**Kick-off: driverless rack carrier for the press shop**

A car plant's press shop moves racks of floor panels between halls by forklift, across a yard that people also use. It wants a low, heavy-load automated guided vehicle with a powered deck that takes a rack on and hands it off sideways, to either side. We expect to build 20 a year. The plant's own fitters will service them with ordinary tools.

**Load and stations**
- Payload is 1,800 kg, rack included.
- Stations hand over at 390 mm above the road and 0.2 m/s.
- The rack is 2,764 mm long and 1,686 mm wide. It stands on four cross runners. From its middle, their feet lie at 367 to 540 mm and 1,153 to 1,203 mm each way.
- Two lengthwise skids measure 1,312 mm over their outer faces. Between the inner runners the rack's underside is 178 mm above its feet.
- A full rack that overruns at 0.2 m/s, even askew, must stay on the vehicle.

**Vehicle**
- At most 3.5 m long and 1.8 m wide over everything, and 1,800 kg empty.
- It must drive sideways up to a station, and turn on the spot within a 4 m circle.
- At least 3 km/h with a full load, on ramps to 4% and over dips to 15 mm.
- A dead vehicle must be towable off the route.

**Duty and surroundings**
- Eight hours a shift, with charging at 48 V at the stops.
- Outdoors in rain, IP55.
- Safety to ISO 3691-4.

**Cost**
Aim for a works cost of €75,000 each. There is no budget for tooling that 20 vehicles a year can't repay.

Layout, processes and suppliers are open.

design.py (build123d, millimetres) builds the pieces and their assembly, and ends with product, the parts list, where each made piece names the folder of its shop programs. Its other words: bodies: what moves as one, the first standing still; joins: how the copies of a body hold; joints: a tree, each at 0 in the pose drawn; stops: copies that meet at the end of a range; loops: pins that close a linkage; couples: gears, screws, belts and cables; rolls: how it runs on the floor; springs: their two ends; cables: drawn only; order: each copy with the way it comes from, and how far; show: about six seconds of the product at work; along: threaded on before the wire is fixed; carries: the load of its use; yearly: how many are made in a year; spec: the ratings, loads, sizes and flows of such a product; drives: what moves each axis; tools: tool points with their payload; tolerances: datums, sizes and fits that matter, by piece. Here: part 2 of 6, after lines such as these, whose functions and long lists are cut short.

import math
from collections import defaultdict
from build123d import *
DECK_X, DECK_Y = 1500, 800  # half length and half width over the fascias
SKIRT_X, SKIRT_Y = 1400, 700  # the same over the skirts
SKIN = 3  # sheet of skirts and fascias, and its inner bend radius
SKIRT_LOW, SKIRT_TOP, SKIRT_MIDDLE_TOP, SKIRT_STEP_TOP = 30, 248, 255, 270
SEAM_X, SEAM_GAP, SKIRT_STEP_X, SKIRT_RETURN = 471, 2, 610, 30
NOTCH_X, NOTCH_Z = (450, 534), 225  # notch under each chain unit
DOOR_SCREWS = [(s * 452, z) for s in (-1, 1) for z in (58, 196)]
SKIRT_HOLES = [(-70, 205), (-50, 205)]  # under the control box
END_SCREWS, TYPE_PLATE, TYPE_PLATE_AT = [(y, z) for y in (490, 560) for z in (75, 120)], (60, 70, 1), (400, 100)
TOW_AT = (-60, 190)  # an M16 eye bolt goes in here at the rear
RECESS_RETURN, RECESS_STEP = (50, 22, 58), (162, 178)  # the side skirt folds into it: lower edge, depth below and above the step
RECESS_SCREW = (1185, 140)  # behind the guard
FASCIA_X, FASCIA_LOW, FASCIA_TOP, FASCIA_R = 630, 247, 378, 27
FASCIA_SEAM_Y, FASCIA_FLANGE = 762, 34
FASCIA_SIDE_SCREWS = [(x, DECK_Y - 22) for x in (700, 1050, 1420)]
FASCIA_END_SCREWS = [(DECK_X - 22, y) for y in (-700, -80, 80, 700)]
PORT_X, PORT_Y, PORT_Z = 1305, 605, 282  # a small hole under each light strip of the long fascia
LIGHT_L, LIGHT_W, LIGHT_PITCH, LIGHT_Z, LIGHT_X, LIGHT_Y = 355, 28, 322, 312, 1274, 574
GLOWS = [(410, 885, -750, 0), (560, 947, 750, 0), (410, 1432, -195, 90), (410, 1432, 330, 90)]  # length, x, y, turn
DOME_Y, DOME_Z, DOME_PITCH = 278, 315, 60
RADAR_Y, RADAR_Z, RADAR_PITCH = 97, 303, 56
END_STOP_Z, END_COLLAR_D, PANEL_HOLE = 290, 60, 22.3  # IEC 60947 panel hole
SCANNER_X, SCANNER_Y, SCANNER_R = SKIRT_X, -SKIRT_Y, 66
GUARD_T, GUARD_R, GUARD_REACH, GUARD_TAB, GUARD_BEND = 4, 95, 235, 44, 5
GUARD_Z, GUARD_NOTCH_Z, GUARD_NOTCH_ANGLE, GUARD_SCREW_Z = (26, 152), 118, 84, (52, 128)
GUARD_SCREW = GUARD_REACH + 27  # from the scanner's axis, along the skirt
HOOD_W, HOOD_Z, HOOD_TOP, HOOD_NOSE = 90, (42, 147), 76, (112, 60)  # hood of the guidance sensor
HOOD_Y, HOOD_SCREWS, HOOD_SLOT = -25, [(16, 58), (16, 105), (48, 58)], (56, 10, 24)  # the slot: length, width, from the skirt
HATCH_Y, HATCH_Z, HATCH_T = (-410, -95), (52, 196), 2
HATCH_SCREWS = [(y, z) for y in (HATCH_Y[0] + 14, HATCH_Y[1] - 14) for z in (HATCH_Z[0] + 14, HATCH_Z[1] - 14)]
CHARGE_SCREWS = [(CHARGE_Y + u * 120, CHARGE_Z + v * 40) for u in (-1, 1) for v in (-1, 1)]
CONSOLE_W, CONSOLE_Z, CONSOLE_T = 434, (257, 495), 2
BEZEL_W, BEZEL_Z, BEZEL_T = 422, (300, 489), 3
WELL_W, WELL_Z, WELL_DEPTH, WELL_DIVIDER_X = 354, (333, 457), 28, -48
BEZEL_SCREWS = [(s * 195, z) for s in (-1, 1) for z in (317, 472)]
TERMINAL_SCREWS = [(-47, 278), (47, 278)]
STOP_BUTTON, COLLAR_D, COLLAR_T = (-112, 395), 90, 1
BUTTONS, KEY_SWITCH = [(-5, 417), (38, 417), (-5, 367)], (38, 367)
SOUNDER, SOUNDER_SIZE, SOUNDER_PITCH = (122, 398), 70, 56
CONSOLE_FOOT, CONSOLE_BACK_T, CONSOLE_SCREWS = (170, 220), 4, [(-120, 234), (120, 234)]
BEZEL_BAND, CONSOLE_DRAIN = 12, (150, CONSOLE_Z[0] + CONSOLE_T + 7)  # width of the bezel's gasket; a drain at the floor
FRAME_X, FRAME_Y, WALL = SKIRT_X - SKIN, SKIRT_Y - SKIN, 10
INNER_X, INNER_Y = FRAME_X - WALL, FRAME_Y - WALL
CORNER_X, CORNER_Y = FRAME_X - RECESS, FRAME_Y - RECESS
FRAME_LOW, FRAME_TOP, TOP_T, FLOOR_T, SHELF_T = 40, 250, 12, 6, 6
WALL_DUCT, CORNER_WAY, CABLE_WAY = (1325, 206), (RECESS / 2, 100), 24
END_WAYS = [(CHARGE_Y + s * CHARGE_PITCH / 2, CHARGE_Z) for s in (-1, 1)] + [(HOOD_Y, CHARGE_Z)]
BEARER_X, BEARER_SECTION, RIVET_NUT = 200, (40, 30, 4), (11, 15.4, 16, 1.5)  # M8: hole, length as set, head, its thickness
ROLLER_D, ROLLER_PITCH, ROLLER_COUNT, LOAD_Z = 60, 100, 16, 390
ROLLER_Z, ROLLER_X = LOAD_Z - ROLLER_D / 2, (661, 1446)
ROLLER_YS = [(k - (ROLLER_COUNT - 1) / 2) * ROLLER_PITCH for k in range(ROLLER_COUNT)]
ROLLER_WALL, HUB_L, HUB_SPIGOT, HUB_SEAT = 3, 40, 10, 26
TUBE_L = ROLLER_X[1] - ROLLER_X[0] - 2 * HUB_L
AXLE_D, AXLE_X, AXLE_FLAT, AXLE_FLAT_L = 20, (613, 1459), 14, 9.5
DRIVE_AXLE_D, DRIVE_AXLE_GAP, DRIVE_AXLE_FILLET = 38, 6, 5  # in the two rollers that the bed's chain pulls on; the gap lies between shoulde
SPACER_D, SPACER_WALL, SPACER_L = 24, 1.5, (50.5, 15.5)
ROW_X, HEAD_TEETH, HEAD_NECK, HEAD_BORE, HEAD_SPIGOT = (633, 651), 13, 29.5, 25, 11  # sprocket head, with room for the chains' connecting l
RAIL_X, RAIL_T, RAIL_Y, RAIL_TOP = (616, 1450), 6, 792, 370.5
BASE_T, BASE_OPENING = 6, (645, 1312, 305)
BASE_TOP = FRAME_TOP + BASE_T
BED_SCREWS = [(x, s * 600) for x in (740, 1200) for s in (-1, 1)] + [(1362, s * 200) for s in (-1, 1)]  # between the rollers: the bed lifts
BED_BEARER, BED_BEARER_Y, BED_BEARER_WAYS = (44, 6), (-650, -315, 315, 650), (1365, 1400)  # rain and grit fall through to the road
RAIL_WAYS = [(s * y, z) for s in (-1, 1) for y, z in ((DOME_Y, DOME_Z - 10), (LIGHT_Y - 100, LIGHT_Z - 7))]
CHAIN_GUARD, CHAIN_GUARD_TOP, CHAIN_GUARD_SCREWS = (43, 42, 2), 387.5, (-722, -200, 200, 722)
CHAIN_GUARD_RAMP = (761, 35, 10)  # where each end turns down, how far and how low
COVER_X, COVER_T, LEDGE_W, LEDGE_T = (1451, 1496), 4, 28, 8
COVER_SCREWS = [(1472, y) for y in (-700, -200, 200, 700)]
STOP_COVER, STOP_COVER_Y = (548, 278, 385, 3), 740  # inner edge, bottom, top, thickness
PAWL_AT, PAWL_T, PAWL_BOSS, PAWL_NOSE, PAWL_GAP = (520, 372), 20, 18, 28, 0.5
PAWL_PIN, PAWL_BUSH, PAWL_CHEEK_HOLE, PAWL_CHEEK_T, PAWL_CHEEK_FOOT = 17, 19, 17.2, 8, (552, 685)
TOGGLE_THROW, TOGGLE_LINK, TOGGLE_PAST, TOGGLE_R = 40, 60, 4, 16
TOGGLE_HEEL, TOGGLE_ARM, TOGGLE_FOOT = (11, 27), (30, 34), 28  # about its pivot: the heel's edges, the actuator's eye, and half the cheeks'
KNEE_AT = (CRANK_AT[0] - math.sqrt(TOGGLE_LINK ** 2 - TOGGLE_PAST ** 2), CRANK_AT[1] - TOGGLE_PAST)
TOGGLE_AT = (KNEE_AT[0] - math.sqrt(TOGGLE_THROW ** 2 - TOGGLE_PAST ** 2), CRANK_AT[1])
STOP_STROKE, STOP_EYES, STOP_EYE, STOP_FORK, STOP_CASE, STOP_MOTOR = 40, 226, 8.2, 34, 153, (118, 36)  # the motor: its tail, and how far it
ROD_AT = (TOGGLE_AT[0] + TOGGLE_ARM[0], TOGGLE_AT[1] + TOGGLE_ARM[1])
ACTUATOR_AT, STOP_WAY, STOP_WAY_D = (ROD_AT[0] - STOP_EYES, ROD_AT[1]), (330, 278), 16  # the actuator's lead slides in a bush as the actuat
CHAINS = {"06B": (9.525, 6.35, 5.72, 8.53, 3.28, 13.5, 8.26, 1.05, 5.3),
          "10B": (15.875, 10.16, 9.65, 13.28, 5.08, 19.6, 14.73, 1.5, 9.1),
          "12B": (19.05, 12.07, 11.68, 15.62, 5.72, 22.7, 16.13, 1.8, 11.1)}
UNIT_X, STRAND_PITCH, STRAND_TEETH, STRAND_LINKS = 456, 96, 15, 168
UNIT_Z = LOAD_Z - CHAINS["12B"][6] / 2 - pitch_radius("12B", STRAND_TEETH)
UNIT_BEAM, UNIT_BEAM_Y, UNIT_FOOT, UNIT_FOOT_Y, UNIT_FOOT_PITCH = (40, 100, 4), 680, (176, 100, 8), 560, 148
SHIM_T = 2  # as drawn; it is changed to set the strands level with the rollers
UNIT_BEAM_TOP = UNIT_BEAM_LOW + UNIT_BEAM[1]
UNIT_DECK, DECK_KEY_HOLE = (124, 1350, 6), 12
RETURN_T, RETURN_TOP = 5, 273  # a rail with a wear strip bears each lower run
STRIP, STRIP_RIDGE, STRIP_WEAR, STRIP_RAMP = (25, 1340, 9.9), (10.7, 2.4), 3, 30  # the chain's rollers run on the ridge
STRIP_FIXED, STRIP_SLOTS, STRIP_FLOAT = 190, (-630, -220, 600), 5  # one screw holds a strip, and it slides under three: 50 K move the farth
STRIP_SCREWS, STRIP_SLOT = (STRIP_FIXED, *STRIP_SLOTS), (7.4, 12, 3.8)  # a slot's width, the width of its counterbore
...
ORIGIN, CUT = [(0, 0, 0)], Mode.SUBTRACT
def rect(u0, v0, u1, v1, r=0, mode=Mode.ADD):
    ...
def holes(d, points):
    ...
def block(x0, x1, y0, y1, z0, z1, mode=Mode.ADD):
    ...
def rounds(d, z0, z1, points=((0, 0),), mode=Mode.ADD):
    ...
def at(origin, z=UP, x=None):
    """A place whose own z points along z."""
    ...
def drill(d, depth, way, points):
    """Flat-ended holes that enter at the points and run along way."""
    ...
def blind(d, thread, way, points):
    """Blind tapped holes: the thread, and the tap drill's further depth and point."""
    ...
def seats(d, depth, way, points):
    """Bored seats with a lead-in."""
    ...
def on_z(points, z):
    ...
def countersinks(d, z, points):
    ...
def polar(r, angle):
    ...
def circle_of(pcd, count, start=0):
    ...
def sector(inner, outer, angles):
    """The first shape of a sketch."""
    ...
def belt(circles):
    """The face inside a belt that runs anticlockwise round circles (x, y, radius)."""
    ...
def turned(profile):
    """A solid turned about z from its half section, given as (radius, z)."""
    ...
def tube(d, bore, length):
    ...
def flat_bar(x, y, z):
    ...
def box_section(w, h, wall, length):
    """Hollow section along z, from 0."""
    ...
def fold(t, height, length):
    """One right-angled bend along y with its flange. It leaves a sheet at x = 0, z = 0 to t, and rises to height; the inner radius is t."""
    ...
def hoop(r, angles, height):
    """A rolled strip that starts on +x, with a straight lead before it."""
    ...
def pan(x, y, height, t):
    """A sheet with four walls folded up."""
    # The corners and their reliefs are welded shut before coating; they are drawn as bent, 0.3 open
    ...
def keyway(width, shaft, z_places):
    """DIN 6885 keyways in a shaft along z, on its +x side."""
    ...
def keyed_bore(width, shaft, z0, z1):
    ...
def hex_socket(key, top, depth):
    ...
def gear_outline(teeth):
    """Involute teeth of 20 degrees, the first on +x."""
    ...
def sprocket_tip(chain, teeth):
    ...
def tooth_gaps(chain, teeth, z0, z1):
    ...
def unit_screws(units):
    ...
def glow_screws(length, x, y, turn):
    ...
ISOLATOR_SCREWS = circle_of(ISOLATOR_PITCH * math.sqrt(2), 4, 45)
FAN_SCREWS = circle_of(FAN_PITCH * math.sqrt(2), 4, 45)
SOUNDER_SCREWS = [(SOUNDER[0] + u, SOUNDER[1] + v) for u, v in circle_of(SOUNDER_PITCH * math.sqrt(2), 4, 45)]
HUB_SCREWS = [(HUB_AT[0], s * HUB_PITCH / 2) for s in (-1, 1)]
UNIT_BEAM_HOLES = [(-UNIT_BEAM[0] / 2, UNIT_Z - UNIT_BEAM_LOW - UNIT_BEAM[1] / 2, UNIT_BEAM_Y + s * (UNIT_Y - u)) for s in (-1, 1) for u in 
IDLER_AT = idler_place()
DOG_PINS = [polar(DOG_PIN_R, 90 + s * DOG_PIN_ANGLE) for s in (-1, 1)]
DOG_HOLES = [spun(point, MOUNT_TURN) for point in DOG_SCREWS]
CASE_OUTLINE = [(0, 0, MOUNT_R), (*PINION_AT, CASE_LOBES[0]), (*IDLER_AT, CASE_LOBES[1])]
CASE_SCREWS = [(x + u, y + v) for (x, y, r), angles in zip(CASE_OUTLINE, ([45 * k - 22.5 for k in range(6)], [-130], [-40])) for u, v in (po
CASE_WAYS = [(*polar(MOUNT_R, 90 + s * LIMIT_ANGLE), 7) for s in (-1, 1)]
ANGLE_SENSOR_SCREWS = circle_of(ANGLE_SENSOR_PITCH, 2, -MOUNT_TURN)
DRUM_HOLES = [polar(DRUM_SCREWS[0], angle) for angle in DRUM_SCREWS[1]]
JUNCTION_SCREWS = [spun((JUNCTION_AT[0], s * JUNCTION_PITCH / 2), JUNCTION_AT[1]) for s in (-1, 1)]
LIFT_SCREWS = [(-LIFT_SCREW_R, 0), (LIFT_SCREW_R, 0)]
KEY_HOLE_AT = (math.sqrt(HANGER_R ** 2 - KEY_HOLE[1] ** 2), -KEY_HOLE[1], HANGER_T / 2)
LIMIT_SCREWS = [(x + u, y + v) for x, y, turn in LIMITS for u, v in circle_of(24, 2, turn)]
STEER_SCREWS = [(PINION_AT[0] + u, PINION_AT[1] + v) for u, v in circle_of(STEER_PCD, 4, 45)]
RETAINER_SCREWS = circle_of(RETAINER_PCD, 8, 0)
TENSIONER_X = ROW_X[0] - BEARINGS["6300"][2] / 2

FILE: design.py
def make_pawl_cheek():
    (y, z), (near, far), r = PAWL_AT, PAWL_CHEEK_FOOT, PAWL_BOSS
    with BuildPart() as piece:
        with BuildSketch():
            Polygon((near, FRAME_TOP), (far, FRAME_TOP), (far, FRAME_TOP + 12), (near + 12, z + r), (y, z + r), (y, z - r), (near - 8, z - r - 6), (near, z - r - 14), align=None)
            with Locations(PAWL_AT):
                Circle(r)
            holes(PAWL_CHEEK_HOLE, [PAWL_AT])
        extrude(amount=PAWL_CHEEK_T)
    return piece.part


def make_toggle_lever():
    (y, z), r = TOGGLE_AT, PAWL_BOSS
    with BuildPart() as piece:
        with BuildSketch():
            add(belt([(y, z, r), (*KNEE_AT, r)]))
            add(belt([(y + TOGGLE_THROW / 2, z, 14), (*ROD_AT, 12)]))
            rect(y + TOGGLE_HEEL[0], FRAME_TOP, y + TOGGLE_HEEL[1], z)
            holes(PAWL_BUSH, [TOGGLE_AT, KNEE_AT])
            holes(STOP_EYE, [ROD_AT])
        extrude(amount=PAWL_T)
    return piece.part


def make_toggle_link():
    with BuildPart() as piece:
        with BuildSketch():
            SlotCenterToCenter(TOGGLE_LINK, 2 * TOGGLE_R)
            holes(PAWL_PIN, circle_of(TOGGLE_LINK, 2))
        extrude(amount=PAWL_CHEEK_T)
    return piece.part


def make_toggle_cheek():
    y, z = TOGGLE_AT
    with BuildPart() as piece:
        with BuildSketch():
            Polygon((y - TOGGLE_FOOT, FRAME_TOP), (y + TOGGLE_FOOT, FRAME_TOP), (y + TOGGLE_R, z), (y - TOGGLE_R, z), align=None)
            with Locations(TOGGLE_AT):
                Circle(TOGGLE_R)
            holes(PAWL_CHEEK_HOLE, [TOGGLE_AT])
        extrude(amount=PAWL_CHEEK_T)
    return piece.part


def make_actuator_lug():
    y, z = ACTUATOR_AT
    with BuildPart() as piece:
        with BuildSketch():
            add(belt([(y, z, 13), (y, 2 * FRAME_TOP - z, 27)]))
            rect(y - 30, FRAME_TOP, y + 30, z + 30, mode=Mode.INTERSECT)
            holes(STOP_EYE, [ACTUATOR_AT])
        extrude(amount=PAWL_T)
    return piece.part


def pawl_pin_profile():
    """z = 0 is under its head; the groove takes a DIN 471 circlip."""
    r, grip = PAWL_PIN / 2 - 0.03, PAWL_T + 2 * PAWL_GAP + 2 * PAWL_CHEEK_T + 0.5
    return [(0, -4), (12, -4), (12, 0), (r, 0), (r, grip), (8.1, grip), (8.1, grip + 1.1), (r, grip + 1.1), (r, grip + 3.5), (r - 0.5, grip + 4), (0, grip + 4)]


def make_pawl_pin():
    return turned(pawl_pin_profile())


# ================================================================ skirts and guards
def side_skirt_outline(way, far):
    """From the seam to x = way * far, with the notch and the step beside the bed."""
    seam = SEAM_X + SEAM_GAP / 2
    points = [(seam, SKIRT_LOW), (far, SKIRT_LOW), (far, SKIRT_TOP), (SKIRT_STEP_X, SKIRT_TOP), (SKIRT_STEP_X, SKIRT_STEP_TOP), (NOTCH_X[1], SKIRT_STEP_TOP), (NOTCH_X[1], NOTCH_Z), (seam, NOTCH_Z)]
    Polygon(*[(way * x, z) for x, z in points][::way], align=None)


def make_centre_skirt():
    with BuildPart() as piece:
        with BuildSketch():
            rect(SEAM_GAP / 2 - SEAM_X, SKIRT_LOW, SEAM_X - SEAM_GAP / 2, NOTCH_Z)
            rect(-NOTCH_X[0], NOTCH_Z, NOTCH_X[0], SKIRT_MIDDLE_TOP)
            holes(CLEAR[8], DOOR_SCREWS)
            holes(6, SKIRT_HOLES)
        extrude(amount=SKIN)
    return piece.part


def make_scanner_skirt():
    low, shallow, deep = RECESS_RETURN
    with BuildPart() as piece:
        with BuildSketch():
            side_skirt_outline(1, CORNER_X)
            holes(CLEAR[6], [(SCANNER_X - GUARD_SCREW, z) for z in GUARD_SCREW_Z] + [RECESS_SCREW])
        extrude(amount=SKIN)
        with Locations(at((CORNER_X, (low + SKIRT_TOP) / 2, SKIN), DOWN)):
            add(fold(SKIN, deep, SKIRT_TOP - low))
        with BuildSketch(Plane.YZ.offset(CORNER_X)):
            Polygon((low, SKIN - deep), (RECESS_STEP[1], SKIN - deep), (RECESS_STEP[0], SKIN - shallow), (low, SKIN - shallow), align=None)
        extrude(amount=2 * SKIN, mode=CUT)
    return piece.part


def make_corner_skirt():
    with BuildPart() as piece:
        with BuildSketch():
            side_skirt_outline(-1, FRAME_X - SKIN)
        extrude(amount=SKIN)
        with Locations(at((SKIN - FRAME_X, (SKIRT_LOW + SKIRT_TOP) / 2, SKIN), DOWN, AFT)):
            add(fold(SKIN, SKIRT_RETURN, SKIRT_TOP - SKIRT_LOW))
    return piece.part


def end_skirt_outline():
    rect(-CORNER_Y, SKIRT_LOW, SKIRT_Y - SKIRT_RETURN - 1, SKIRT_TOP)
    holes(CLEAR[6], [(SCANNER_Y + GUARD_SCREW, z) for z in GUARD_SCREW_Z])


def make_front_skirt():
    with BuildPart() as piece:
        with BuildSketch():
            end_skirt_outline()
            rect(HATCH_Y[0] - 1, HATCH_Z[0] - 1, HATCH_Y[1] + 1, HATCH_Z[1] + 1, 4, CUT)
            holes(CLEAR[6], CHARGE_SCREWS)
            holes(CLEAR[4], END_SCREWS)
            holes(CABLE_WAY, END_WAYS)
        extrude(amount=SKIN)
    return piece.part


def make_rear_skirt():
    with BuildPart() as piece:
        with BuildSketch():
            end_skirt_outline()
            holes(40, [TOW_AT])
        extrude(amount=SKIN)
    return piece.part


def make_service_hatch():
    with BuildPart() as piece:
        with BuildSketch():
            rect(HATCH_Y[0], HATCH_Z[0], HATCH_Y[1], HATCH_Z[1], 3)
            holes(CLEAR[5], HATCH_SCREWS)
        extrude(amount=HATCH_T)
    return piece.part


def make_hood_cheek():
    """x runs out from the skirt, y down from the hood's top."""
    high = HOOD_Z[1] - HOOD_Z[0]
    with BuildPart() as piece:
        with BuildSketch():
            Polygon((0, 0), (HOOD_TOP, 0), (HOOD_NOSE[0], HOOD_Z[1] - HOOD_NOSE[1]), (HOOD_TOP, high), (0, high), align=None)
            holes(CLEAR[4], [(x, HOOD_Z[1] - z) for x, z in HOOD_SCREWS])
        extrude(amount=SKIN)
    return piece.part


def make_hood_top():
    with BuildPart() as piece:
        with BuildSketch():
            Rectangle(HOOD_TOP, HOOD_W - 2 * SKIN)
            with Locations((HOOD_SLOT[2] - HOOD_TOP / 2, 0)):
                SlotOverall(*HOOD_SLOT[:2], rotation=90, mode=CUT)
        extrude(amount=SKIN)
    return piece.part


def make_scanner_guard():
    """About the scanner's axis: two tabs on the skirts, two straight cheeks and a rolled nose."""
    r, tab = GUARD_R - GUARD_T / 2, SKIRT_Y + SCANNER_Y + GUARD_T / 2
    foot = (-GUARD_REACH, -tab)
    angle = math.degrees(math.atan2(foot[1], foot[0]) + math.acos(r / math.hypot(*foot)))
    other = lambda p: (-p[1], -p[0])
    with BuildPart() as piece:
        with BuildSketch(Plane.XY.offset(GUARD_Z[0])):
            with BuildLine():
                ends = [(-GUARD_REACH - GUARD_TAB, -tab), foot, polar(r, angle)]
                FilletPolyline(*ends, radius=GUARD_BEND + GUARD_T / 2)
                ThreePointArc(ends[2], polar(r, -45), other(ends[2]))
                FilletPolyline(*map(other, ends[::-1]), radius=GUARD_BEND + GUARD_T / 2)
            trace(line_width=GUARD_T)
        extrude(amount=GUARD_Z[1] - GUARD_Z[0])
        with BuildSketch(Plane.XY.offset(GUARD_NOTCH_Z)):  # the scanner's display shows here
            Polygon((0, 0), polar(2 * GUARD_R, -45 - GUARD_NOTCH_ANGLE / 2), polar(2 * GUARD_R, -45 + GUARD_NOTCH_ANGLE / 2), align=None)
        extrude(amount=GUARD_Z[1], mode=CUT)
        drill(CLEAR[6], 2 * GUARD_T, LEFT, [(-GUARD_SCREW, -tab - GUARD_T, z) for z in GUARD_SCREW_Z])
        drill(CLEAR[6], 2 * GUARD_T, AFT, [(tab + GUARD_T, GUARD_SCREW, z) for z in GUARD_SCREW_Z])
    return piece.part


# ================================================================ roller beds
def make_bed_base():
    with BuildPart() as piece:
        with BuildSketch() as plan:
            rect(RAIL_X[0] - 4, 2 * SKIN - DECK_Y, DECK_X - 2 * SKIN, DECK_Y - 2 * SKIN)
            fillet(plan.vertices().group_by(Axis.X)[-1], FASCIA_R - 2 * SKIN)
            rect(BASE_OPENING[0], -BASE_OPENING[2], *BASE_OPENING[1:], 25, CUT)
            for s in (-1, 1):
                rect(RAIL_X[0] + RAIL_T + 1, s * LINE_Y - 56, ROW_X[0] + 12, s * LINE_Y + 56, 2, CUT)
                rect(780, s * 345, 1160, s * 610, 25, CUT)
                holes(6, [(x, s * y) for x, y in FASCIA_SIDE_SCREWS])
                holes(14, [(1280, s * 745)])  # drains
            holes(6, FASCIA_END_SCREWS)
            holes(CLEAR[10], BED_SCREWS)
            holes(4, [p for glow in GLOWS for p in glow_screws(*glow)] + HUB_SCREWS)
            holes(10, [glow[1:3] for glow in GLOWS])
        extrude(amount=BASE_T)
    return piece.part


def rail_outline():
    rect(-RAIL_Y, BASE_TOP, RAIL_Y, RAIL_TOP)
    with Locations(*[(y, ROLLER_Z) for y in ROLLER_YS]):  # the axles' flats drop in
        Polygon((-7.2, -AXLE_D / 2), (7.2, -AXLE_D / 2), (7.2, AXLE_D / 2 - 1), (9, AXLE_D / 2 + 1), (-9, AXLE_D / 2 + 1), (-7.2, AXLE_D / 2 - 1), align=None, mode=CUT)


def make_inner_rail():
    with BuildPart() as piece:
        with BuildSketch():
            rail_outline()
            holes(6, [(y, ROLLER_Z - 5) for y in CHAIN_GUARD_SCREWS])
            holes(STOP_WAY_D, [(s * STOP_WAY[0], STOP_WAY[1]) for s in (-1, 1)])
            with Locations(*[(s * LINE_Y, TENSIONER_Z + (TENSIONER_TRAVEL[0] - TENSIONER_TRAVEL[1]) / 2) for s in (-1, 1)]):  # one for the front bed, one for the rear
                SlotCenterToCenter(sum(TENSIONER_TRAVEL), CLEAR[10], rotation=90, mode=CUT)
        extrude(amount=RAIL_T)
    return piece.part


def make_tensioner_lug():
    """The inner rail's face is x = 0."""
    with BuildPart() as piece:
        with BuildSketch():
            rect(-TENSIONER_SLIDE[1], -TENSIONER_LUG[0] / 2, 0, TENSIONER_LUG[0] / 2)
            holes(6, [(-TENSIONER_JACK[0], 0)])
        extrude(amount=TENSIONER_LUG[1])
    return piece.part


def make_tensioner_slide():
    """The nut of the tensioner's bolt; the jack screw bears on its top."""
    side, thick = TENSIONER_SLIDE
    with BuildPart() as piece:
        with BuildSketch():
            Rectangle(side, side)
            holes(10, [(0, 0)])
        extrude(amount=thick)
    return piece.part


def tensioner_spacer_profile():
    """Its flange bridges the rail's slot, and its neck bears on the inner ring of the 6300"""
    bore, neck, length = CLEAR[10] / 2, BEARINGS["6300"][3] / 2, TENSIONER_X - RAIL_X[0] - RAIL_T
    return [(bore, 0), (14, 0), (14, 4), (neck, 4), (neck, length), (bore, length)]


def make_tensioner_spacer():
    return turned(tensioner_spacer_profile())


def make_outer_rail():
    with BuildPart() as piece:
        with BuildSketch():
            rail_outline()
            rect(-130, END_STOP_Z - 24, 130, END_STOP_Z + 30, 6, CUT)  # behind the stop button and the radar units
            holes(CABLE_WAY, RAIL_WAYS)
        extrude(amount=RAIL_T)
    return piece.part


def make_bed_bearer():
    with BuildPart() as piece:
        with BuildSketch():
            rect(RAIL_X[0] + RAIL_T, BASE_TOP, RAIL_X[1], BASE_TOP + BED_BEARER[0])
            holes(CABLE_WAY, [(x, BASE_TOP + BED_BEARER[0] / 2) for x in BED_BEARER_WAYS])
        extrude(amount=BED_BEARER[1])
    return piece.part


def make_stop_cover():
    near, low, top, t = STOP_COVER
    with BuildPart() as piece:
        with BuildSketch():
            rect(near, low, RAIL_X[0] - 6, top, 4)
            rect(near + 10, low, RAIL_X[0], ROLLER_Z - 20)
        extrude(amount=t)
    return piece.part


def make_cover_ledge():
    x = RAIL_X[1] + RAIL_T
    with BuildPart() as piece:
        with BuildSketch():
            rect(x, 20 - RAIL_Y, x + LEDGE_W, RAIL_Y - 20)
            for y in ROLLER_YS:
                rect(x, y - 12, x + 4, y + 12, mode=CUT)  # the axles' ends
            holes(6, COVER_SCREWS)
        extrude(amount=LEDGE_T)
    return piece.part


def make_rail_cover():
    with BuildPart() as piece:
        with BuildSketch() as plan:
            rect(COVER_X[0], -RAIL_Y - 4, COVER_X[1], RAIL_Y + 4)
            fillet(plan.vertices().group_by(Axis.X)[-1], FASCIA_R - SKIN)
            holes(CLEAR[6], COVER_SCREWS)
        extrude(amount=COVER_T)
    return piece.part


def make_chain_guard():
    """Its ends are ramps, and the slots in its legs keep the axles down"""
    (wide, high, t), (knee, ramp, drop), top = CHAIN_GUARD, CHAIN_GUARD_RAMP, CHAIN_GUARD_TOP
    face, z, leg = RAIL_X[0] - t, top - t / 2, knee - 14
    with BuildPart() as piece:
        with BuildSketch(Plane.YZ.offset(face + 2 * t)):
            with BuildLine():
                FilletPolyline((-knee - ramp, z - drop), (-knee, z), (knee, z), (knee + ramp, z - drop), radius=1.5 * t)
            trace(line_width=t)
        extrude(amount=wide - 2 * t)
        with Locations(*[at((face + 2 * t, s * (10 + leg / 2), top), DOWN, AFT) for s in (-1, 1)]):
            add(fold(t, high, leg))
        with BuildSketch(Plane.YZ.offset(face)):
            with Locations(*[(y, ROLLER_Z - AXLE_D) for y in ROLLER_YS]):
                SlotCenterToCenter(2 * AXLE_D, AXLE_D + 1, rotation=90)
        extrude(amount=t, mode=CUT)
        drill(CLEAR[6], t, FORE, [(face, y, ROLLER_Z - 5) for y in CHAIN_GUARD_SCREWS])
    return piece.part

def fascia(side, flanges):
    """One side of a bed, the rolled corner, and the end as far as the seam; flanges: the stretches of the end that are folded under."""
    seam = FASCIA_SEAM_Y + side / 2
    with BuildPart() as piece:
        with BuildSketch(Plane.XY.offset(FASCIA_LOW)):
            RectangleRounded(2 * DECK_X, 2 * DECK_Y, FASCIA_R)
            RectangleRounded(2 * (DECK_X - SKIN), 2 * (DECK_Y - SKIN), FASCIA_R - SKIN, mode=CUT)
            rect(FASCIA_X, side * (DECK_Y + 1), DECK_X + 1, seam, mode=Mode.INTERSECT)
        extrude(amount=FASCIA_TOP - FASCIA_LOW)
        end, bend = DECK_X - FASCIA_FLANGE - 4, FASCIA_LOW + 2 * SKIN
        block(FASCIA_X, end, side * (DECK_Y - SKIN), side * DECK_Y, FASCIA_LOW, bend, CUT)
        block(end, end + SKIN, side * (DECK_Y - SKIN), side * DECK_Y, FASCIA_LOW, bend + 2, CUT)  # relief
        with Locations(at(((FASCIA_X + end) / 2, side * DECK_Y, bend), (0, -side, 0), DOWN)):
            add(fold(SKIN, FASCIA_FLANGE, end - FASCIA_X))
        drill(CLEAR[6], SKIN, UP, [(x, side * y, FASCIA_LOW) for x, y in FASCIA_SIDE_SCREWS])
        for y0, y1 in flanges:
            block(DECK_X - SKIN, DECK_X, y0, y1, FASCIA_LOW, bend, CUT)
            for y in (y0 - SKIN, y1):
                block(DECK_X - SKIN, DECK_X, y, y + SKIN, FASCIA_LOW, bend + 2, CUT)
            with Locations(at((DECK_X, (y0 + y1) / 2, bend), AFT, DOWN)):
                add(fold(SKIN, FASCIA_FLANGE, y1 - y0))
        drill(3, SKIN, (0, -side, 0), [(LIGHT_X + s * LIGHT_PITCH / 2, side * DECK_Y, LIGHT_Z) for s in (-1, 1)])
        drill(10, SKIN, (0, -side, 0), [(LIGHT_X, side * DECK_Y, LIGHT_Z)])
    return piece.part


def make_long_fascia():
    with BuildPart() as piece:
        add(fascia(-1, [(-750, -10), (10, 745)]))
        drill(CLEAR[6], SKIN, UP, [(x, y, FASCIA_LOW) for x, y in FASCIA_END_SCREWS])
        drill(10, SKIN, LEFT, [(PORT_X, -DECK_Y, PORT_Z)])
        drill(PANEL_HOLE, SKIN, AFT, [(DECK_X, 0, END_STOP_Z)])
        for s in (-1, 1):
            drill(3, SKIN, AFT, [(DECK_X, s * LIGHT_Y + u * LIGHT_PITCH / 2, LIGHT_Z) for u in (-1, 1)])
            drill(CLEAR[4], SKIN, AFT, [(DECK_X, s * y, z + u * pitch / 2) for y, z, pitch in ((DOME_Y, DOME_Z, DOME_PITCH), (RADAR_Y, RADAR_Z, RADAR_PITCH)) for u in (-1, 1)])
            drill(10, SKIN, AFT, [(DECK_X, s * y, z) for y, z in ((LIGHT_Y, LIGHT_Z), (PORT_Y, PORT_Z), (DOME_Y, DOME_Z - 10), (RADAR_Y, RADAR_Z))])
    return piece.part


def make_short_fascia():
    return fascia(1, [])


def make_roller_tube():
    return tube(ROLLER_D, ROLLER_D - 2 * ROLLER_WALL, TUBE_L)


def hub_profile():
    """The 6204 goes in at z = 0; the spigot centres the tube"""
    r, seat, spigot = ROLLER_D / 2, (BEARINGS["6204"][1] - TIGHT) / 2, ROLLER_D / 2 - ROLLER_WALL - 0.2
    end = HUB_L + HUB_SPIGOT
    return [(seat + 0.5, 0), (r - 1.5, 0), (r, 1.5), (r, HUB_L), (spigot, HUB_L), (spigot, end - 1), (spigot - 1, end), (20, end), (20, HUB_SEAT), (seat, HUB_SEAT), (seat, 0.5)]


def make_roller_hub():
    return turned(hub_profile())


def head_profile():
    """Half section of the sprocket head's blank; z = 0 is the hub's face."""
    tip, t, neck, spigot = sprocket_tip("06B", HEAD_TEETH), CHAINS["06B"][8] / 2, HEAD_NECK / 2, BEARINGS["6204"][1] / 2 + 0.03
    a, b = (x - ROLLER_X[0] for x in ROW_X)
    row = lambda z: [(tip - 2, z - t), (tip, z - t + 0.8), (tip, z + t - 0.8), (tip - 2, z + t)]
    return [(HEAD_BORE / 2, a - t), *row(a), (neck, a + t), (neck, b - t), *row(b), (neck, b + t), (neck, -2), (26, -2), (26, 0), (spigot, 0), (spigot, HEAD_SPIGOT - 1), (spigot - 0.5, HEAD_SPIGOT), (HEAD_BORE / 2, HEAD_SPIGOT)]


def make_sprocket_head():
    with BuildPart() as piece:  # two rows for 06B chain
        add(turned(head_profile()))
        add(tooth_gaps("06B", HEAD_TEETH, ROW_X[0] - ROLLER_X[0] - 4, -4), mode=CUT)
    return piece.part


def axle_flats(length):
    for z in (0, length - AXLE_FLAT_L):
        for s in (-1, 1):
            block(s * AXLE_FLAT / 2, s * AXLE_D, -AXLE_D, AXLE_D, z, z + AXLE_FLAT_L, CUT)


def make_roller_axle():
    length = AXLE_X[1] - AXLE_X[0]
    with BuildPart() as piece:
        rounds(AXLE_D, 0, length)
        axle_flats(length)
    return piece.part


def drive_axle_profile():
    """Half section from the sprocket's end; the 6204 slide on its g6 journals."""
    r, body, length = AXLE_D / 2 - 0.01, DRIVE_AXLE_D / 2, AXLE_X[1] - AXLE_X[0]
    near, far = ROLLER_X[0] + HUB_SEAT + DRIVE_AXLE_GAP - AXLE_X[0], ROLLER_X[1] - HUB_SEAT - DRIVE_AXLE_GAP - AXLE_X[0]
    half = lambda end, shoulder, way: [(0, end), (r - LEAD_IN, end), (r, end + way * LEAD_IN), (r, shoulder), (body - 1, shoulder), (body, shoulder + way)]
    return half(0, near, 1) + half(length, far, -1)[::-1]


def make_drive_axle():
    """Its thick middle keeps the bearings in line under the chain's pull"""
    profile = drive_axle_profile()
    roots = (profile[3], profile[-4])
    with BuildPart() as piece:
        with BuildSketch(Plane.XZ) as section:
            Polygon(*profile, align=None)
            fillet([section.vertices().sort_by_distance(root)[0] for root in roots], DRIVE_AXLE_FILLET)
        revolve(axis=Axis.Z)
        axle_flats(AXLE_X[1] - AXLE_X[0])
    return piece.part


def make_long_spacer():
    return tube(SPACER_D, SPACER_D - 2 * SPACER_WALL, SPACER_L[0])


def make_short_spacer():
    return tube(SPACER_D, SPACER_D - 2 * SPACER_WALL, SPACER_L[1])


# ================================================================ chain units and line shaft
def make_chain_beam():
    w, h, wall = UNIT_BEAM
    with BuildPart() as piece:
        add(box_section(w, h, wall, 2 * UNIT_BEAM_Y))
        drill(CRUSH_TUBE[0], w, FORE, UNIT_BEAM_HOLES)
    return piece.part


def make_crush_tube():
    return tube(*CRUSH_TUBE, UNIT_BEAM[0])


def make_guide_bracket():
    """x runs inward from the chain unit's middle, between the upper and the lower strand."""
    near, face, top = UNIT_BEAM[0] / 2, UNIT_X - GUIDE_X, UNIT_BEAM_TOP
    with BuildPart() as piece:
        with BuildSketch():
            Polygon((near, top - 40), (face + 11, top - 40), (face + 11, top - 4), (face + 27, top + 12), (face + 27, GUIDE_Z), (face, GUIDE_Z), (face, LOAD_Z - 4),
                    (UNIT_DECK[0] / 2 + 4, top), (near, top), align=None)
        extrude(amount=GUIDE_BRACKET_T)
    return piece.part


def make_rack_guide():
    """Its guiding edge is x = 0, with a lead-in at each end."""
    wide, length, thick = GUIDE
    half = [(0, length / 2 - 80), (15, length / 2), (wide, length / 2)]
    with BuildPart() as piece:
        with BuildSketch():
            Polygon(*[(x, -y) for x, y in half], *half[::-1], align=None)
        extrude(amount=thick)
    return piece.part


def make_chain_deck():
    with BuildPart() as piece:
        with BuildSketch():
            RectangleRounded(*UNIT_DECK[:2], 4)
            holes(5, [(s * STRAND_PITCH / 2, y) for s in (-1, 1) for y in STRIP_SCREWS])
            holes(DECK_KEY_HOLE, [(s * STRAND_PITCH / 2, -y) for s in (-1, 1) for y in STRIP_SCREWS])  # a driver reaches the lower strips, which lie end for end
        extrude(amount=UNIT_DECK[2])
    return piece.part


def make_return_rail():
    with BuildPart() as piece:
        with BuildSketch():
            rect(UNIT_BEAM[0] / 2, -UNIT_DECK[1] / 2, UNIT_DECK[0] / 2, UNIT_DECK[1] / 2)
            holes(5, [(STRAND_PITCH / 2, -y) for y in STRIP_SCREWS])
        extrude(amount=RETURN_T)
    return piece.part


def make_cheek_ledge():
    return flat_bar(CHEEK_T, *CHEEK_LEDGE)


def foot_plate(t):
    with BuildPart() as piece:
        with BuildSketch():
            RectangleRounded(*UNIT_FOOT[:2], 6)
            holes(CLEAR[10], circle_of(UNIT_FOOT_PITCH, 2))
        extrude(amount=t)
    return piece.part


def make_chain_foot():
    return foot_plate(UNIT_FOOT[2])


def make_foot_shim():
    return foot_plate(SHIM_T)


def make_jack_lug():
    """It stands in the corner of beam and deck."""
    with BuildPart() as piece:
        with BuildSketch():
            rect(0, UNIT_BEAM_TOP - JACK_LUG[1], JACK_LUG[0], UNIT_BEAM_TOP)
            holes(8, [(JACK_X, UNIT_Z)])
        extrude(amount=JACK_LUG[2])
    return piece.part


def make_bearing_cheek():
    _, outside, wide, _ = BEARINGS["6006"]
    with BuildPart() as piece:
        with BuildSketch():
            Circle(CHEEK_R)
            rect(0, -CHEEK_TAIL[1] / 2, CHEEK_TAIL[0], CHEEK_TAIL[1] / 2)
            Circle(outside / 2 - 3, mode=CUT)
            with Locations(*[(u + (TAKE_UP[1] - TAKE_UP[0]) / 2, 0) for u in CHEEK_BOLTS]):
                SlotCenterToCenter(sum(TAKE_UP), CLEAR[12], mode=CUT)  # to tension the chains
        extrude(amount=CHEEK_T)
        seats(outside + SNUG, wide, UP, ORIGIN)  # 6006, H7: the outer ring slides
    return piece.part


def journal(end):
    """From a shaft's end to its collar: the sprockets slide on, the 6006 is pressed on."""
    r, seat, half, way = SHAFT_D / 2 - 0.01, (SHAFT_D + SNUG) / 2, (UNIT_BEAM[0] - SHAFT_FLOAT) / 2, math.copysign(1, end)
    step = half + BEARINGS["6006"][2]
    return [(r - 1, end), (r, end - way), (r, way * (step + 1)), (seat, way * step), (seat, way * half), (SHAFT_COLLAR / 2, way * half)]


def unit_shaft(reach, keys):
    with BuildPart() as piece:
        add(turned([(0, -SHAFT_HALF), *journal(-SHAFT_HALF), *journal(reach)[::-1], (0, reach)]))
        add(keyway(8, SHAFT_D, keys), mode=CUT)
    return piece.part


def make_tail_shaft():
    return unit_shaft(SHAFT_HALF, (-STRAND_KEY, STRAND_KEY))


def make_head_shaft():
    return unit_shaft(SHAFT_HALF + DRIVE_SPROCKET_L, (-STRAND_KEY, STRAND_KEY, DRIVE_KEY))


def strip_section():
    base, top = STRIP[2] - STRIP_RIDGE[1], STRIP[2]
    half = [(STRIP[0] / 2, 0), (STRIP[0] / 2, base), (STRIP_RIDGE[0] / 2, base), (STRIP_RIDGE[0] / 2, top)]
    return half + [(-x, z) for x, z in half[::-1]]


def make_wear_strip():
    (wide, length, thick), (slot, counterbore, floor) = STRIP, STRIP_SLOT
    with BuildPart() as piece:
        with BuildSketch(Plane.XZ):
            Polygon(*strip_section(), align=None)
        extrude(amount=length / 2, both=True)
        with BuildSketch(Plane.YZ):  # the rollers run up its ends
            Trapezoid(length, thick, STRIP_RAMP, align=(Align.CENTER, Align.MIN))
        extrude(amount=wide, both=True, mode=Mode.INTERSECT)
        with Locations((0, STRIP_FIXED, thick)):
            CounterSinkHole(CLEAR[5] / 2, SINK * 5 / 2 + STRIP_WEAR, counter_sink_angle=90)
        for width, z in ((slot, 0), (counterbore, floor)):
            with BuildSketch(Plane.XY.offset(z)):
                with Locations(*[(0, y) for y in STRIP_SLOTS]):
                    SlotCenterToCenter(2 * STRIP_FLOAT, width, rotation=90)
            extrude(amount=thick, mode=CUT)
    return piece.part


def make_line_shaft():
    with BuildPart() as piece:
        rounds(LINE_D, *LINE_X)
        add(keyway(8, LINE_D, LINE_KEYS), mode=CUT)
    return piece.part


# ================================================================ wheel modules
def make_mount_plate():
    """Its underside is z = 0."""
    with BuildPart() as piece:
        with BuildSketch():
            add(belt(CASE_OUTLINE))
            for x, y in POLES:
                add(belt([(0, 0, ARM[0]), (x, y, ARM[1])]))
            Circle(RING_SHOULDER / 2, mode=CUT)
            holes(PINION_HUB + 4, [PINION_AT])
            holes(CLEAR[6], STEER_SCREWS)
            holes(CLEAR[16], POLES)
            holes(IDLER_PIN[0], [IDLER_AT])
            holes(12, DOG_PINS + LIFT_SCREWS)
        extrude(amount=MOUNT_T)
        seats(RING[1] + SLIP, RING_TOP - RING_Z, UP, ORIGIN)
        seats(STEER_PILOT, 4, UP, on_z([PINION_AT], 0))
        seats(POLE_D, POLE_Z[1] - RING_Z, UP, on_z(POLES, 0))
        rounds(11, MOUNT_T - 7, MOUNT_T, STEER_SCREWS, CUT)
        blind(6, 13, UP, on_z(RETAINER_SCREWS + SHELF_POSTS, 0))
        blind(4, 9, DOWN, on_z(LIMIT_SCREWS + CASE_SCREWS, MOUNT_T))
    return piece.part


def make_gear_case():
    with BuildPart() as piece:
        with BuildSketch():
            add(belt(CASE_OUTLINE))
            add(belt([(x, y, r - CASE_WALL) for x, y, r in CASE_OUTLINE]), mode=CUT)
            holes(CLEAR[4], CASE_SCREWS)
        extrude(amount=CASE_H)
        for x, y, z in CASE_WAYS:  # the limit switches' cables are sealed in
            drill(CLEAR[4], CASE_WALL + 1, (-x, -y, 0), [(x, y, z)])
    return piece.part


def make_gear_case_lid():
    with BuildPart() as piece:
        with BuildSketch():
            add(belt(CASE_OUTLINE))
            holes(CLEAR[4], ANGLE_SENSOR_SCREWS)
        extrude(amount=CASE_LID_T)
        countersinks(4, CASE_LID_T, CASE_SCREWS)
    return piece.part


def make_bearing_retainer():
    with BuildPart() as piece:
        with BuildSketch():
            Circle(RETAINER_D / 2)
            Circle(RING_SHOULDER / 2, mode=CUT)
            holes(CLEAR[6], RETAINER_SCREWS)
        extrude(amount=RETAINER_T)
    return piece.part


def swivel_profile():
    """z = 0 is the face on the hanger."""
    seat, flange, low = (RING[0] - SLIP) / 2, HUB_FLANGE / 2, RING_LOW - HANGER_TOP
    top, bore = HUB_TOP - HANGER_TOP, GEAR_PILOT / 2
    return [(bore, 0), (flange, 0), (flange, low), (seat, low), (seat, top - 1), (seat - 1, top), (bore + 0.5, top), (bore, top - 0.5)]


def make_swivel_hub():
    top = HUB_TOP - HANGER_TOP
    with BuildPart() as piece:
        add(turned(swivel_profile()))
        with BuildSketch():  # the top of the wheel runs in here
            RectangleRounded(*WHEEL_POCKET[:2], 10)
        extrude(amount=WHEEL_POCKET[2], mode=CUT)
        rounds(CLEAR[12], 0, top, HANGER_SCREWS, CUT)
        rounds(20, top - 13, top, HANGER_SCREWS, CUT)
        rounds(8, 0, top, circle_of(GEAR_SCREW_PCD, 6) + [GEAR_DOWEL] + HANGER_DOWELS, CUT)
        blind(6, 12, UP, on_z(DRUM_HOLES, 0))
    return piece.part


def gear_profile():
    """z = 0 is the face that clamps the bearing's inner ring."""
    low, tip, pilot = GEAR_Z - RING_TOP, MODULE * (GEAR_TEETH + 2) / 2, GEAR_PILOT / 2 - 0.02
    return [(0, -5), (pilot - 0.5, -5), (pilot, -4.5), (pilot, 0), (HUB_FLANGE / 2, 0), (HUB_FLANGE / 2, low), (tip, low), (tip, low + GEAR_T), (0, low + GEAR_T)]


def make_steering_gear():
    low = GEAR_Z - RING_TOP
    top = low + GEAR_T
    with BuildPart() as piece:
        add(turned(gear_profile()[:6] + [(0, low)]))
        with BuildSketch(Plane.XY.offset(low)):
            add(gear_outline(GEAR_TEETH))
        extrude(amount=GEAR_T)
        rounds(CLEAR[8], 0, top, circle_of(GEAR_SCREW_PCD, 6), CUT)
        rounds(15, top - 9, top, circle_of(GEAR_SCREW_PCD, 6), CUT)
        rounds(8.02, 0, top, [GEAR_DOWEL], CUT)
        rounds(6, 0, top, DOG_HOLES, CUT)
        rounds(8, gear_profile()[0][1], top, mode=CUT)  # for the angle sensor's magnet
    return piece.part


def idler_profile():
    _, outside, wide, _ = BEARINGS["6203"]
    seat, tip = (outside - TIGHT) / 2, MODULE * (IDLER_TEETH + 2) / 2
    return [(seat + 0.5, 0), (tip, 0), (tip, IDLER_T), (seat - 2, IDLER_T), (seat - 2, wide), (seat, wide), (seat, 0.5)]


def make_idler_gear():
    with BuildPart() as piece:
        with BuildSketch():
            add(gear_outline(IDLER_TEETH))
        extrude(amount=IDLER_T)
        add(turned([(0, 0), idler_profile()[0], *idler_profile()[:2:-1], (0, IDLER_T)]), mode=CUT)  # 6203, with a lip
    return piece.part


def pin_profile():
    """z = 0 is the mount plate's top; the groove takes a DIN 471 circlip."""
    spigot, deep, collar, seat = IDLER_PIN
    r, s, low = spigot / 2 + 0.02, seat / 2, GEAR_Z - MOUNT_TOP
    top = low + BEARINGS["6203"][2]
    return [(0, -deep), (r - 0.5, -deep), (r, 1 - deep), (r, 0), (collar / 2, 0), (collar / 2, low), (s, low), (s, top), (8.1, top), (8.1, top + 1.1), (s, top + 1.1), (s, top + 2.5), (s - 0.5, top + 3), (0, top + 3)]


def make_idler_pin():
    return turned(pin_profile())


def pinion_profile():
    low, tip, bore, seat = GEAR_Z - PINION_LOW - 1, MODULE * (PINION_TEETH + 2) / 2, PINION_BORE / 2, PINION_SHAFT_TOP - PINION_LOW + 0.5
    top = low + GEAR_T + 2
    return [(bore + 0.5, 0), (PINION_HUB / 2, 0), (PINION_HUB / 2, low), (tip, low), (tip, top), (14, top), (14, seat), (bore, seat), (bore, 0.5)]


def make_steering_pinion():
    profile = pinion_profile()
    low, top, seat = profile[2][1], profile[4][1], profile[6][1]
    with BuildPart() as piece:
        add(turned(profile[:3] + [(PINION_BORE / 2, low), profile[-1]]))
        with BuildSketch(Plane.XY.offset(low)):
            add(gear_outline(PINION_TEETH))
        extrude(amount=top - low)
        keyed_bore(6, PINION_BORE, 0, top)
        rounds(28, seat, top, mode=CUT)
    return piece.part


def make_steering_dog():
    w, near, far, t = DOG
    with BuildPart() as piece:
        with BuildSketch():
            rect(-w / 2, near, w / 2, far, 3)
        extrude(amount=t)
        countersinks(6, t, DOG_SCREWS)
    return piece.part


def make_hanger():
    """About the wheel's axis; y points up, z = 0 is the motor's face."""
    top, deep = HANGER_TOP - WHEEL_Z, HANGER_DOWEL_DEPTH
    with BuildPart() as piece:
        with BuildSketch():
            Circle(HANGER_R)
            Polygon((-HANGER_R, 0), (HANGER_R, 0), (HANGER_HEAD / 2, top), (-HANGER_HEAD / 2, top), align=None)
            holes(CLEAR[10], circle_of(GEAR_PCD, 4))
            holes(8, circle_of(MOTOR_PCD, 4, 45))
        extrude(amount=HANGER_T)
        for z, way in ((0, UP), (HANGER_T, DOWN)):
            seats(MOTOR_PILOT, HANGER_T, way, [(0, 0, z)])  # H7: pilots of motor and wheel gear
        drill(KEY_HOLE[0] - COARSE[KEY_HOLE[0]], HANGER_R / 2 + 2, AFT, [KEY_HOLE_AT])  # a key reaches the clamp ring here; a set screw shuts the hole
        drill(KEY_HOLE[0], KEY_HOLE[2] + 2, AFT, [(KEY_HOLE_AT[0] + 2, *KEY_HOLE_AT[1:])])
        blind(12, HANGER_THREAD, RIGHT, [(x, top, HANGER_T / 2) for x, _ in HANGER_SCREWS])
        with Locations(*[at((x, top, HANGER_T / 2), RIGHT) for x, _ in HANGER_DOWELS]):
            add(turned([(0, 0), (4, 0), (4, deep), (3.9, deep), (3.9, deep + 1), (0, deep + 3.3)]), mode=CUT)
    return piece.part


def wheel_profile():
    r, w, web = RIM_D / 2 + 0.04, WHEEL_W / 2, WEB_T - WHEEL_W / 2
    pilot, shoulder, back = WHEEL_PILOT / 2 + 0.02, RIM_SHOULDER[0] / 2, w + RIM_SHOULDER[1]
    return [(pilot, -w), (r - 1, -w), (r, 2 - w), (r, w), (shoulder, w), (shoulder, back), (RIM_BORE / 2, back), (RIM_BORE / 2, web), (pilot + 0.5, web), (pilot, web - 0.5)]


def make_wheel_hub():
    with BuildPart() as piece:
        add(turned(wheel_profile()))
        rounds(CLEAR[10], -WHEEL_W / 2, 0, circle_of(WHEEL_PCD, 6), CUT)
    return piece.part


def make_tyre_ring():
    with BuildPart() as piece:
        with BuildSketch():
            Circle(RIM_SHOULDER[0] / 2)
            Circle(WHEEL_PILOT / 2, mode=CUT)
            holes(CLEAR[10], circle_of(WHEEL_PCD, 6))
        extrude(amount=TYRE_RING_T)
    return piece.part


def make_loop_shelf():
    """It hangs from the mount plate: the traction motor swings below it, and the flat cable rolls on it."""
    with BuildPart() as piece:
        with BuildSketch():
            sector(*SHELF_R, SHELF_ANGLES)
            with Locations(SHELF_POSTS[0]):
                Circle(9)
            holes(CLEAR[6], SHELF_POSTS)
            holes(CLEAR[5], JUNCTION_SCREWS)
        extrude(amount=LOOP_T)
    return piece.part


def make_loop_wall():
    return hoop(LOOP_WALL_R, LOOP_WALL_ANGLES, LOOP_WALL_H)


def make_drum_wall():
    return hoop(DRUM_R, DRUM_ANGLES, HANGER_TOP - 1 - LOOP_Z)


def make_drum_ledge():
    with BuildPart() as piece:
        with BuildSketch():
            sector(DRUM_R - 2, DRUM_LEDGE_R, DRUM_ANGLES)
        extrude(amount=LOOP_T)
    return piece.part


def make_drum_top():
    inner, angle, t = DRUM_TOP
    with BuildPart() as piece:
        with BuildSketch():
            sector(inner, DRUM_R, (DRUM_ANGLES[0], angle))
            holes(CLEAR[6], DRUM_HOLES)
        extrude(amount=t)
    return piece.part


def make_encoder_plate():
    with BuildPart() as piece:
        with BuildSketch():
            Circle(BRAKE_D / 2)
            Circle(11, mode=CUT)
            holes(CLEAR[5], circle_of(BRAKE_PCD, 3, 90))
            holes(4, circle_of(ENCODER_PITCH, 2))
        extrude(amount=ENCODER_PLATE_T)
    return piece.part


def make_guide_pole():
    r, length = POLE_D / 2 - 0.02, POLE_Z[1] - POLE_Z[0]  # 40 f7
    with BuildPart() as piece:
        add(turned([(0, 0), (r - 1, 0), (r, 1), (r, length - 1), (r - 1, length), (0, length)]))
        blind(16, POLE_THREAD, UP, [(0, 0, 0)])
        blind(16, POLE_THREAD, DOWN, [(0, 0, length)])
    return piece.part


def sleeve_profile():
    r, bore, length = SLEEVE_D / 2, BUSH[0] / 2, SLEEVE_Z[1] - SLEEVE_Z[0]
    collar, seat = SLEEVE_COLLAR[0] / 2, length - BLOCK_T
    mouth = [(WIPER[0] / 2 + 0.5, 0), (WIPER[0] / 2, 0.5), (WIPER[0] / 2, WIPER[1]), (bore + 0.5, WIPER[1]), (bore, WIPER[1] + 0.5)]
    outside = [(r - 1, 0), (r, 1), (r, seat - SLEEVE_COLLAR[1]), (collar, seat - SLEEVE_COLLAR[1]), (collar, seat), (r + 0.025, seat), (r + 0.025, length - 1), (r - 0.5, length)]
    return outside + [(u, length - z) for u, z in mouth] + mouth[::-1]


def make_guide_sleeve():
    return turned(sleeve_profile())


def make_chassis_block():
    """About its pole; x points away from the wheel."""
    tail, ear, nose = BLOCK_ENDS
    with BuildPart() as piece:
        with BuildSketch():
            add(belt([(*BLOCK_DOWEL, tail), (*BLOCK_SCREWS[0], ear), (LIFT_SCREW_R - POLE_R, 0, nose), (*BLOCK_SCREWS[1], ear)]))
            holes(CLEAR[16], BLOCK_SCREWS)
            holes(12.02, [BLOCK_DOWEL])
        extrude(amount=BLOCK_T)
        seats(SLEEVE_D, BLOCK_T, UP, ORIGIN)
    return piece.part


def seat_profile():
    r, boss, pole, bore = SEAT_D / 2, SEAT_BOSS / 2, POLE_D / 2 + 0.05, CLEAR[16] / 2
    ledge, top, floor = SEAT_Z[1] - SEAT_Z[0], SEAT_Z[2] - SEAT_Z[0], POLE_Z[0] - SEAT_Z[0]
    return [(bore, 0), (r - 1, 0), (r, 1), (r, ledge), (boss, ledge), (boss, top - 1), (boss - 1, top), (pole + 0.5, top), (pole, top - 0.5), (pole, floor), (bore, floor)]


def make_spring_seat():
    return turned(seat_profile())


def make_suspension_spring():
    return tube(SPRING_D, SPRING_D - 2 * SPRING_WIRE, SPRING_L)


def make_buffer_ring():
    return tube(SLEEVE_D, POLE_D + 1, BUFFER_T)


# ================================================================ electrical boxes
def make_controller_box():
    x, y, _ = BOX
    with BuildPart() as piece:
        add(pan(*BOX, BOX_T))
        rounds(CLEAR[8], 0, BOX_T, BOX_FEET, CUT)
        span = ENTRY_PITCH * ENTRY_HOLES / 2
        block(-x, x, ENTRY_Y - span, ENTRY_Y + span, ENTRY_Z - 16, ENTRY_Z + 16, CUT)
        drill(CLEAR[5], x, FORE, [(-x / 2, ENTRY_Y + s * ENTRY_SCREWS / 2, ENTRY_Z) for s in (-1, 1)])
        drill(GLAND_HOLE, y, LEFT, [(0, -y / 2, GLAND_Z)])
    return piece.part


def make_power_box():
    (x, z), y, half = ISOLATOR_AT, BOX[1] / 2, ISOLATOR[0] / 2 + 1
    with BuildPart() as piece:
        add(make_controller_box())
        block(x - half, x + half, y - BOX_T, y, z - half, z + half, CUT)
        drill(CLEAR[5], BOX_T, RIGHT, [(x + u, y, z + v) for u, v in ISOLATOR_SCREWS])
        (y, z), half = FAN_AT, FAN[0] / 2 + 0.5
        block(-BOX[0], BOX[0], y - half, y + half, z - half, z + half, CUT)
        drill(CLEAR[5], BOX[0], FORE, [(-BOX[0] / 2, y + u, z + v) for u, v in FAN_SCREWS])
    return piece.part


def rim_outline():
    RectangleRounded(BOX[0] + 2 * RIM_W, BOX[1] + 2 * RIM_W, 8)
    Rectangle(BOX[0] - 2 * BOX_T, BOX[1] - 2 * BOX_T, mode=CUT)


def make_box_rim():
    with BuildPart() as piece:
        with BuildSketch():
            rim_outline()
            holes(6, LID_SCREWS)
        extrude(amount=RIM_T)
    return piece.part


def make_lid_gasket():
    with BuildPart() as piece:
        with BuildSketch():
            rim_outline()
            holes(GASKET_HOLE, LID_SCREWS)
        extrude(amount=GASKET_T)
    return piece.part


def make_box_lid():
    with BuildPart() as piece:
        add(pan(BOX[0] + 2 * RIM_W + 10, BOX[1] + 2 * RIM_W + 10, LID_LIP, BOX_T))
        rounds(CLEAR[6], 0, BOX_T, LID_SCREWS, CUT)
        rounds(16.5, 0, BOX_T, [ANTENNA_AT], CUT)
    return piece.part

def mounting_plate(units, standoffs=()):
    with BuildPart() as piece:
        with BuildSketch():
            RectangleRounded(*PLATE[:2], 8)
            holes(CLEAR[8], BOX_FEET)
            holes(5, unit_screws(units))
            if standoffs:
                holes(3, standoffs)
        extrude(amount=PLATE[2])
    return piece.part


def make_power_plate():
    return mounting_plate(POWER_UNITS)


def make_control_plate():
    return mounting_plate(CONTROL_UNITS, [(BOARD_AT[0] + x, BOARD_AT[1] + y) for x, y in BOARD_HOLES])


def make_output_board():
    with BuildPart() as piece:
        with BuildSketch():
            Rectangle(*BOARD[:2])
            holes(3.2, BOARD_HOLES)
        extrude(amount=BOARD[2])
    return piece.part


# ================================================================ control box; its pieces are drawn as seen from inside, with y up
def make_console_shell():
    with BuildPart() as piece:
        with Locations((0, sum(CONSOLE_Z) / 2)):
            add(pan(CONSOLE_W, CONSOLE_Z[1] - CONSOLE_Z[0], DECK_Y - BEZEL_T - GASKET_GAP - INNER_Y, CONSOLE_T))
        block(-WELL_W / 2 - 4, WELL_W / 2 + 4, WELL_Z[0] - 4, WELL_Z[1] + 4, 0, CONSOLE_T, CUT)
        rounds(CLEAR[5], 0, CONSOLE_T, BEZEL_SCREWS + TERMINAL_SCREWS, CUT)
    return piece.part


def make_console_back():
    with BuildPart() as piece:
        with BuildSketch():
            rect(-CONSOLE_W / 2, CONSOLE_Z[0], CONSOLE_W / 2, CONSOLE_Z[1])
            rect(-CONSOLE_FOOT[0], CONSOLE_FOOT[1], CONSOLE_FOOT[0], CONSOLE_Z[0])
            holes(CLEAR[8], CONSOLE_SCREWS)
            holes(20, [(0, BOX_Z + GLAND_Z)])  # M20 x 1.5 for the gland
            holes(12, [CONSOLE_DRAIN])  # M12 x 1.5
        extrude(amount=CONSOLE_BACK_T)
    return piece.part


def make_console_bezel():
    with BuildPart() as piece:
        with BuildSketch():
            rect(-BEZEL_W / 2, BEZEL_Z[0], BEZEL_W / 2, BEZEL_Z[1], 3)
            rect(CONSOLE_T - WELL_W / 2, WELL_Z[0] + CONSOLE_T, WELL_W / 2 - CONSOLE_T, WELL_Z[1] - CONSOLE_T, 2, CUT)
            holes(CLEAR[5], BEZEL_SCREWS)
        extrude(amount=BEZEL_T)
    return piece.part


def make_bezel_gasket():
    """A narrow band, so that four screws can squeeze it: 0.6 N a mm bows bezel and shell by less than 0.5"""
    x, low, top = BEZEL_W / 2 - 1, BEZEL_Z[0] + 1, BEZEL_Z[1] - 1
    with BuildPart() as piece:
        with BuildSketch():
            rect(-x, low, x, top, 3)
            rect(BEZEL_BAND - x, low + BEZEL_BAND, x - BEZEL_BAND, top - BEZEL_BAND, mode=CUT)
            with Locations(*BEZEL_SCREWS):
                Circle(GASKET_HOLE)
            holes(GASKET_HOLE, BEZEL_SCREWS)
        extrude(amount=GASKET_T)
    return piece.part


def make_console_well():
    """Seen from the front."""
    with BuildPart() as piece:
        with Locations((0, sum(WELL_Z) / 2)):
            add(pan(WELL_W, WELL_Z[1] - WELL_Z[0], WELL_DEPTH, CONSOLE_T))
        rounds(PANEL_HOLE, 0, CONSOLE_T, [STOP_BUTTON, KEY_SWITCH, *BUTTONS], CUT)
        rounds(50, 0, CONSOLE_T, [SOUNDER], CUT)
        rounds(CLEAR[4], 0, CONSOLE_T, SOUNDER_SCREWS, CUT)
    return piece.part


def make_console_divider():
    with BuildPart() as piece:
        with BuildSketch() as plan:
            rect(WELL_Z[0] + CONSOLE_T + 0.3, 0, WELL_Z[1] - CONSOLE_T - 0.3, WELL_DEPTH - CONSOLE_T - 1)
            chamfer(plan.vertices().group_by(Axis.Y)[0], 3)
        extrude(amount=CONSOLE_T)
    return piece.part


# ================================================================ bought: fasteners, bearings and chain parts
def make_cap_screw(d, length):
    head, key = CAP_HEAD[d]
    with BuildPart() as piece:
        add(turned([(0, -length), (d / 2, -length), (d / 2, 0), (head / 2, 0), (head / 2, 0.9 * d), (head / 2 - 0.1 * d, d), (0, d)]))
        add(hex_socket(key, d, 0.55 * d), mode=CUT)
    return piece.part


def make_button_screw(d, length):
    head, high, key = BUTTON_HEAD[d]
    with BuildPart() as piece:
        add(turned([(0, -length), (d / 2, -length), (d / 2, 0), (head / 2, 0), (head / 2, 0.15 * high), (0.42 * head, 0.55 * high), (0.62 * key, high), (0, high)]))
        add(hex_socket(key, high, 0.6 * high), mode=CUT)
    return piece.part


def make_countersunk_screw(d, length):
    with BuildPart() as piece:
        add(turned([(0, -length), (d / 2, -length), (d / 2, (1 - SINK) * d / 2), (SINK * d / 2, 0), (0, 0)]))
        add(hex_socket(BUTTON_HEAD[d][2], 0, 0.4 * d), mode=CUT)
    return piece.part


def make_shoulder_screw():
    """Its shoulder stands on z = 0."""
    head, high, shoulder, grip, thread = SHOULDER_SCREW
    with BuildPart() as piece:
        rounds(5, -thread, 0)
        rounds(shoulder, 0, grip)
        rounds(head, grip, grip + high)
        block(-head, head, -0.6, 0.6, grip + high / 2, grip + high, CUT)
    return piece.part


def make_set_screw(d, length):
    with BuildPart() as piece:
        add(turned([(0, -length), (0.4 * d, -length), (d / 2, 0.6 - length), (d / 2, 0), (0, 0)]))
        add(hex_socket(d / 2, 0, 0.4 * d), mode=CUT)
    return piece.part


def make_hexagon_bolt(d, length, flats, head):
    with BuildPart() as piece:
        with BuildSketch():
            RegularPolygon(flats / 2, 6, major_radius=False)
        extrude(amount=head)
        rounds(d, -length, 0)
    return piece.part


def make_nut(d, flats, height):
    with BuildPart() as piece:
        with BuildSketch():
            RegularPolygon(flats / 2, 6, major_radius=False)
            Circle(d / 2, mode=CUT)
        extrude(amount=height)
    return piece.part


def make_lock_nut(d):
    flats, hexagon, height = NUTS[d]
    with BuildPart() as piece:
        add(make_nut(d, flats, hexagon))
        add(turned([(d / 2, hexagon), (0.47 * flats, hexagon), (0.4 * flats, height), (d / 2, height)]))
    return piece.part


def make_rivet_nut():
    hole, length, head, thick = RIVET_NUT  # drawn without the bulge that setting raises behind the wall
    return turned([(4, -length), (hole / 2, -length), (hole / 2, 0), (head / 2, 0), (head / 2, thick), (4.5, thick), (4.5, 8 - length), (4, 8 - length)])


def make_dowel(d, length):
    return turned([(0, 0), (0.4 * d, 0), (d / 2, d / 10), (d / 2, length - d / 10), (0.4 * d, length), (0, length)])


def make_weld_stud():
    return turned([(0, 0), (3.75, 0), (3.75, 1), (3, 1), (3, 20), (0, 20)])


def make_key(width):
    with BuildPart() as piece:
        with BuildSketch():
            SlotOverall(KEYS[width][1], width)
        extrude(amount=KEYS[width][0])
    return piece.part


def make_circlip():
    with BuildPart() as piece:
        add(tube(20.8, 16.2, 1))
        block(0, 12, -1, 1, 0, 1, CUT)
    return piece.part
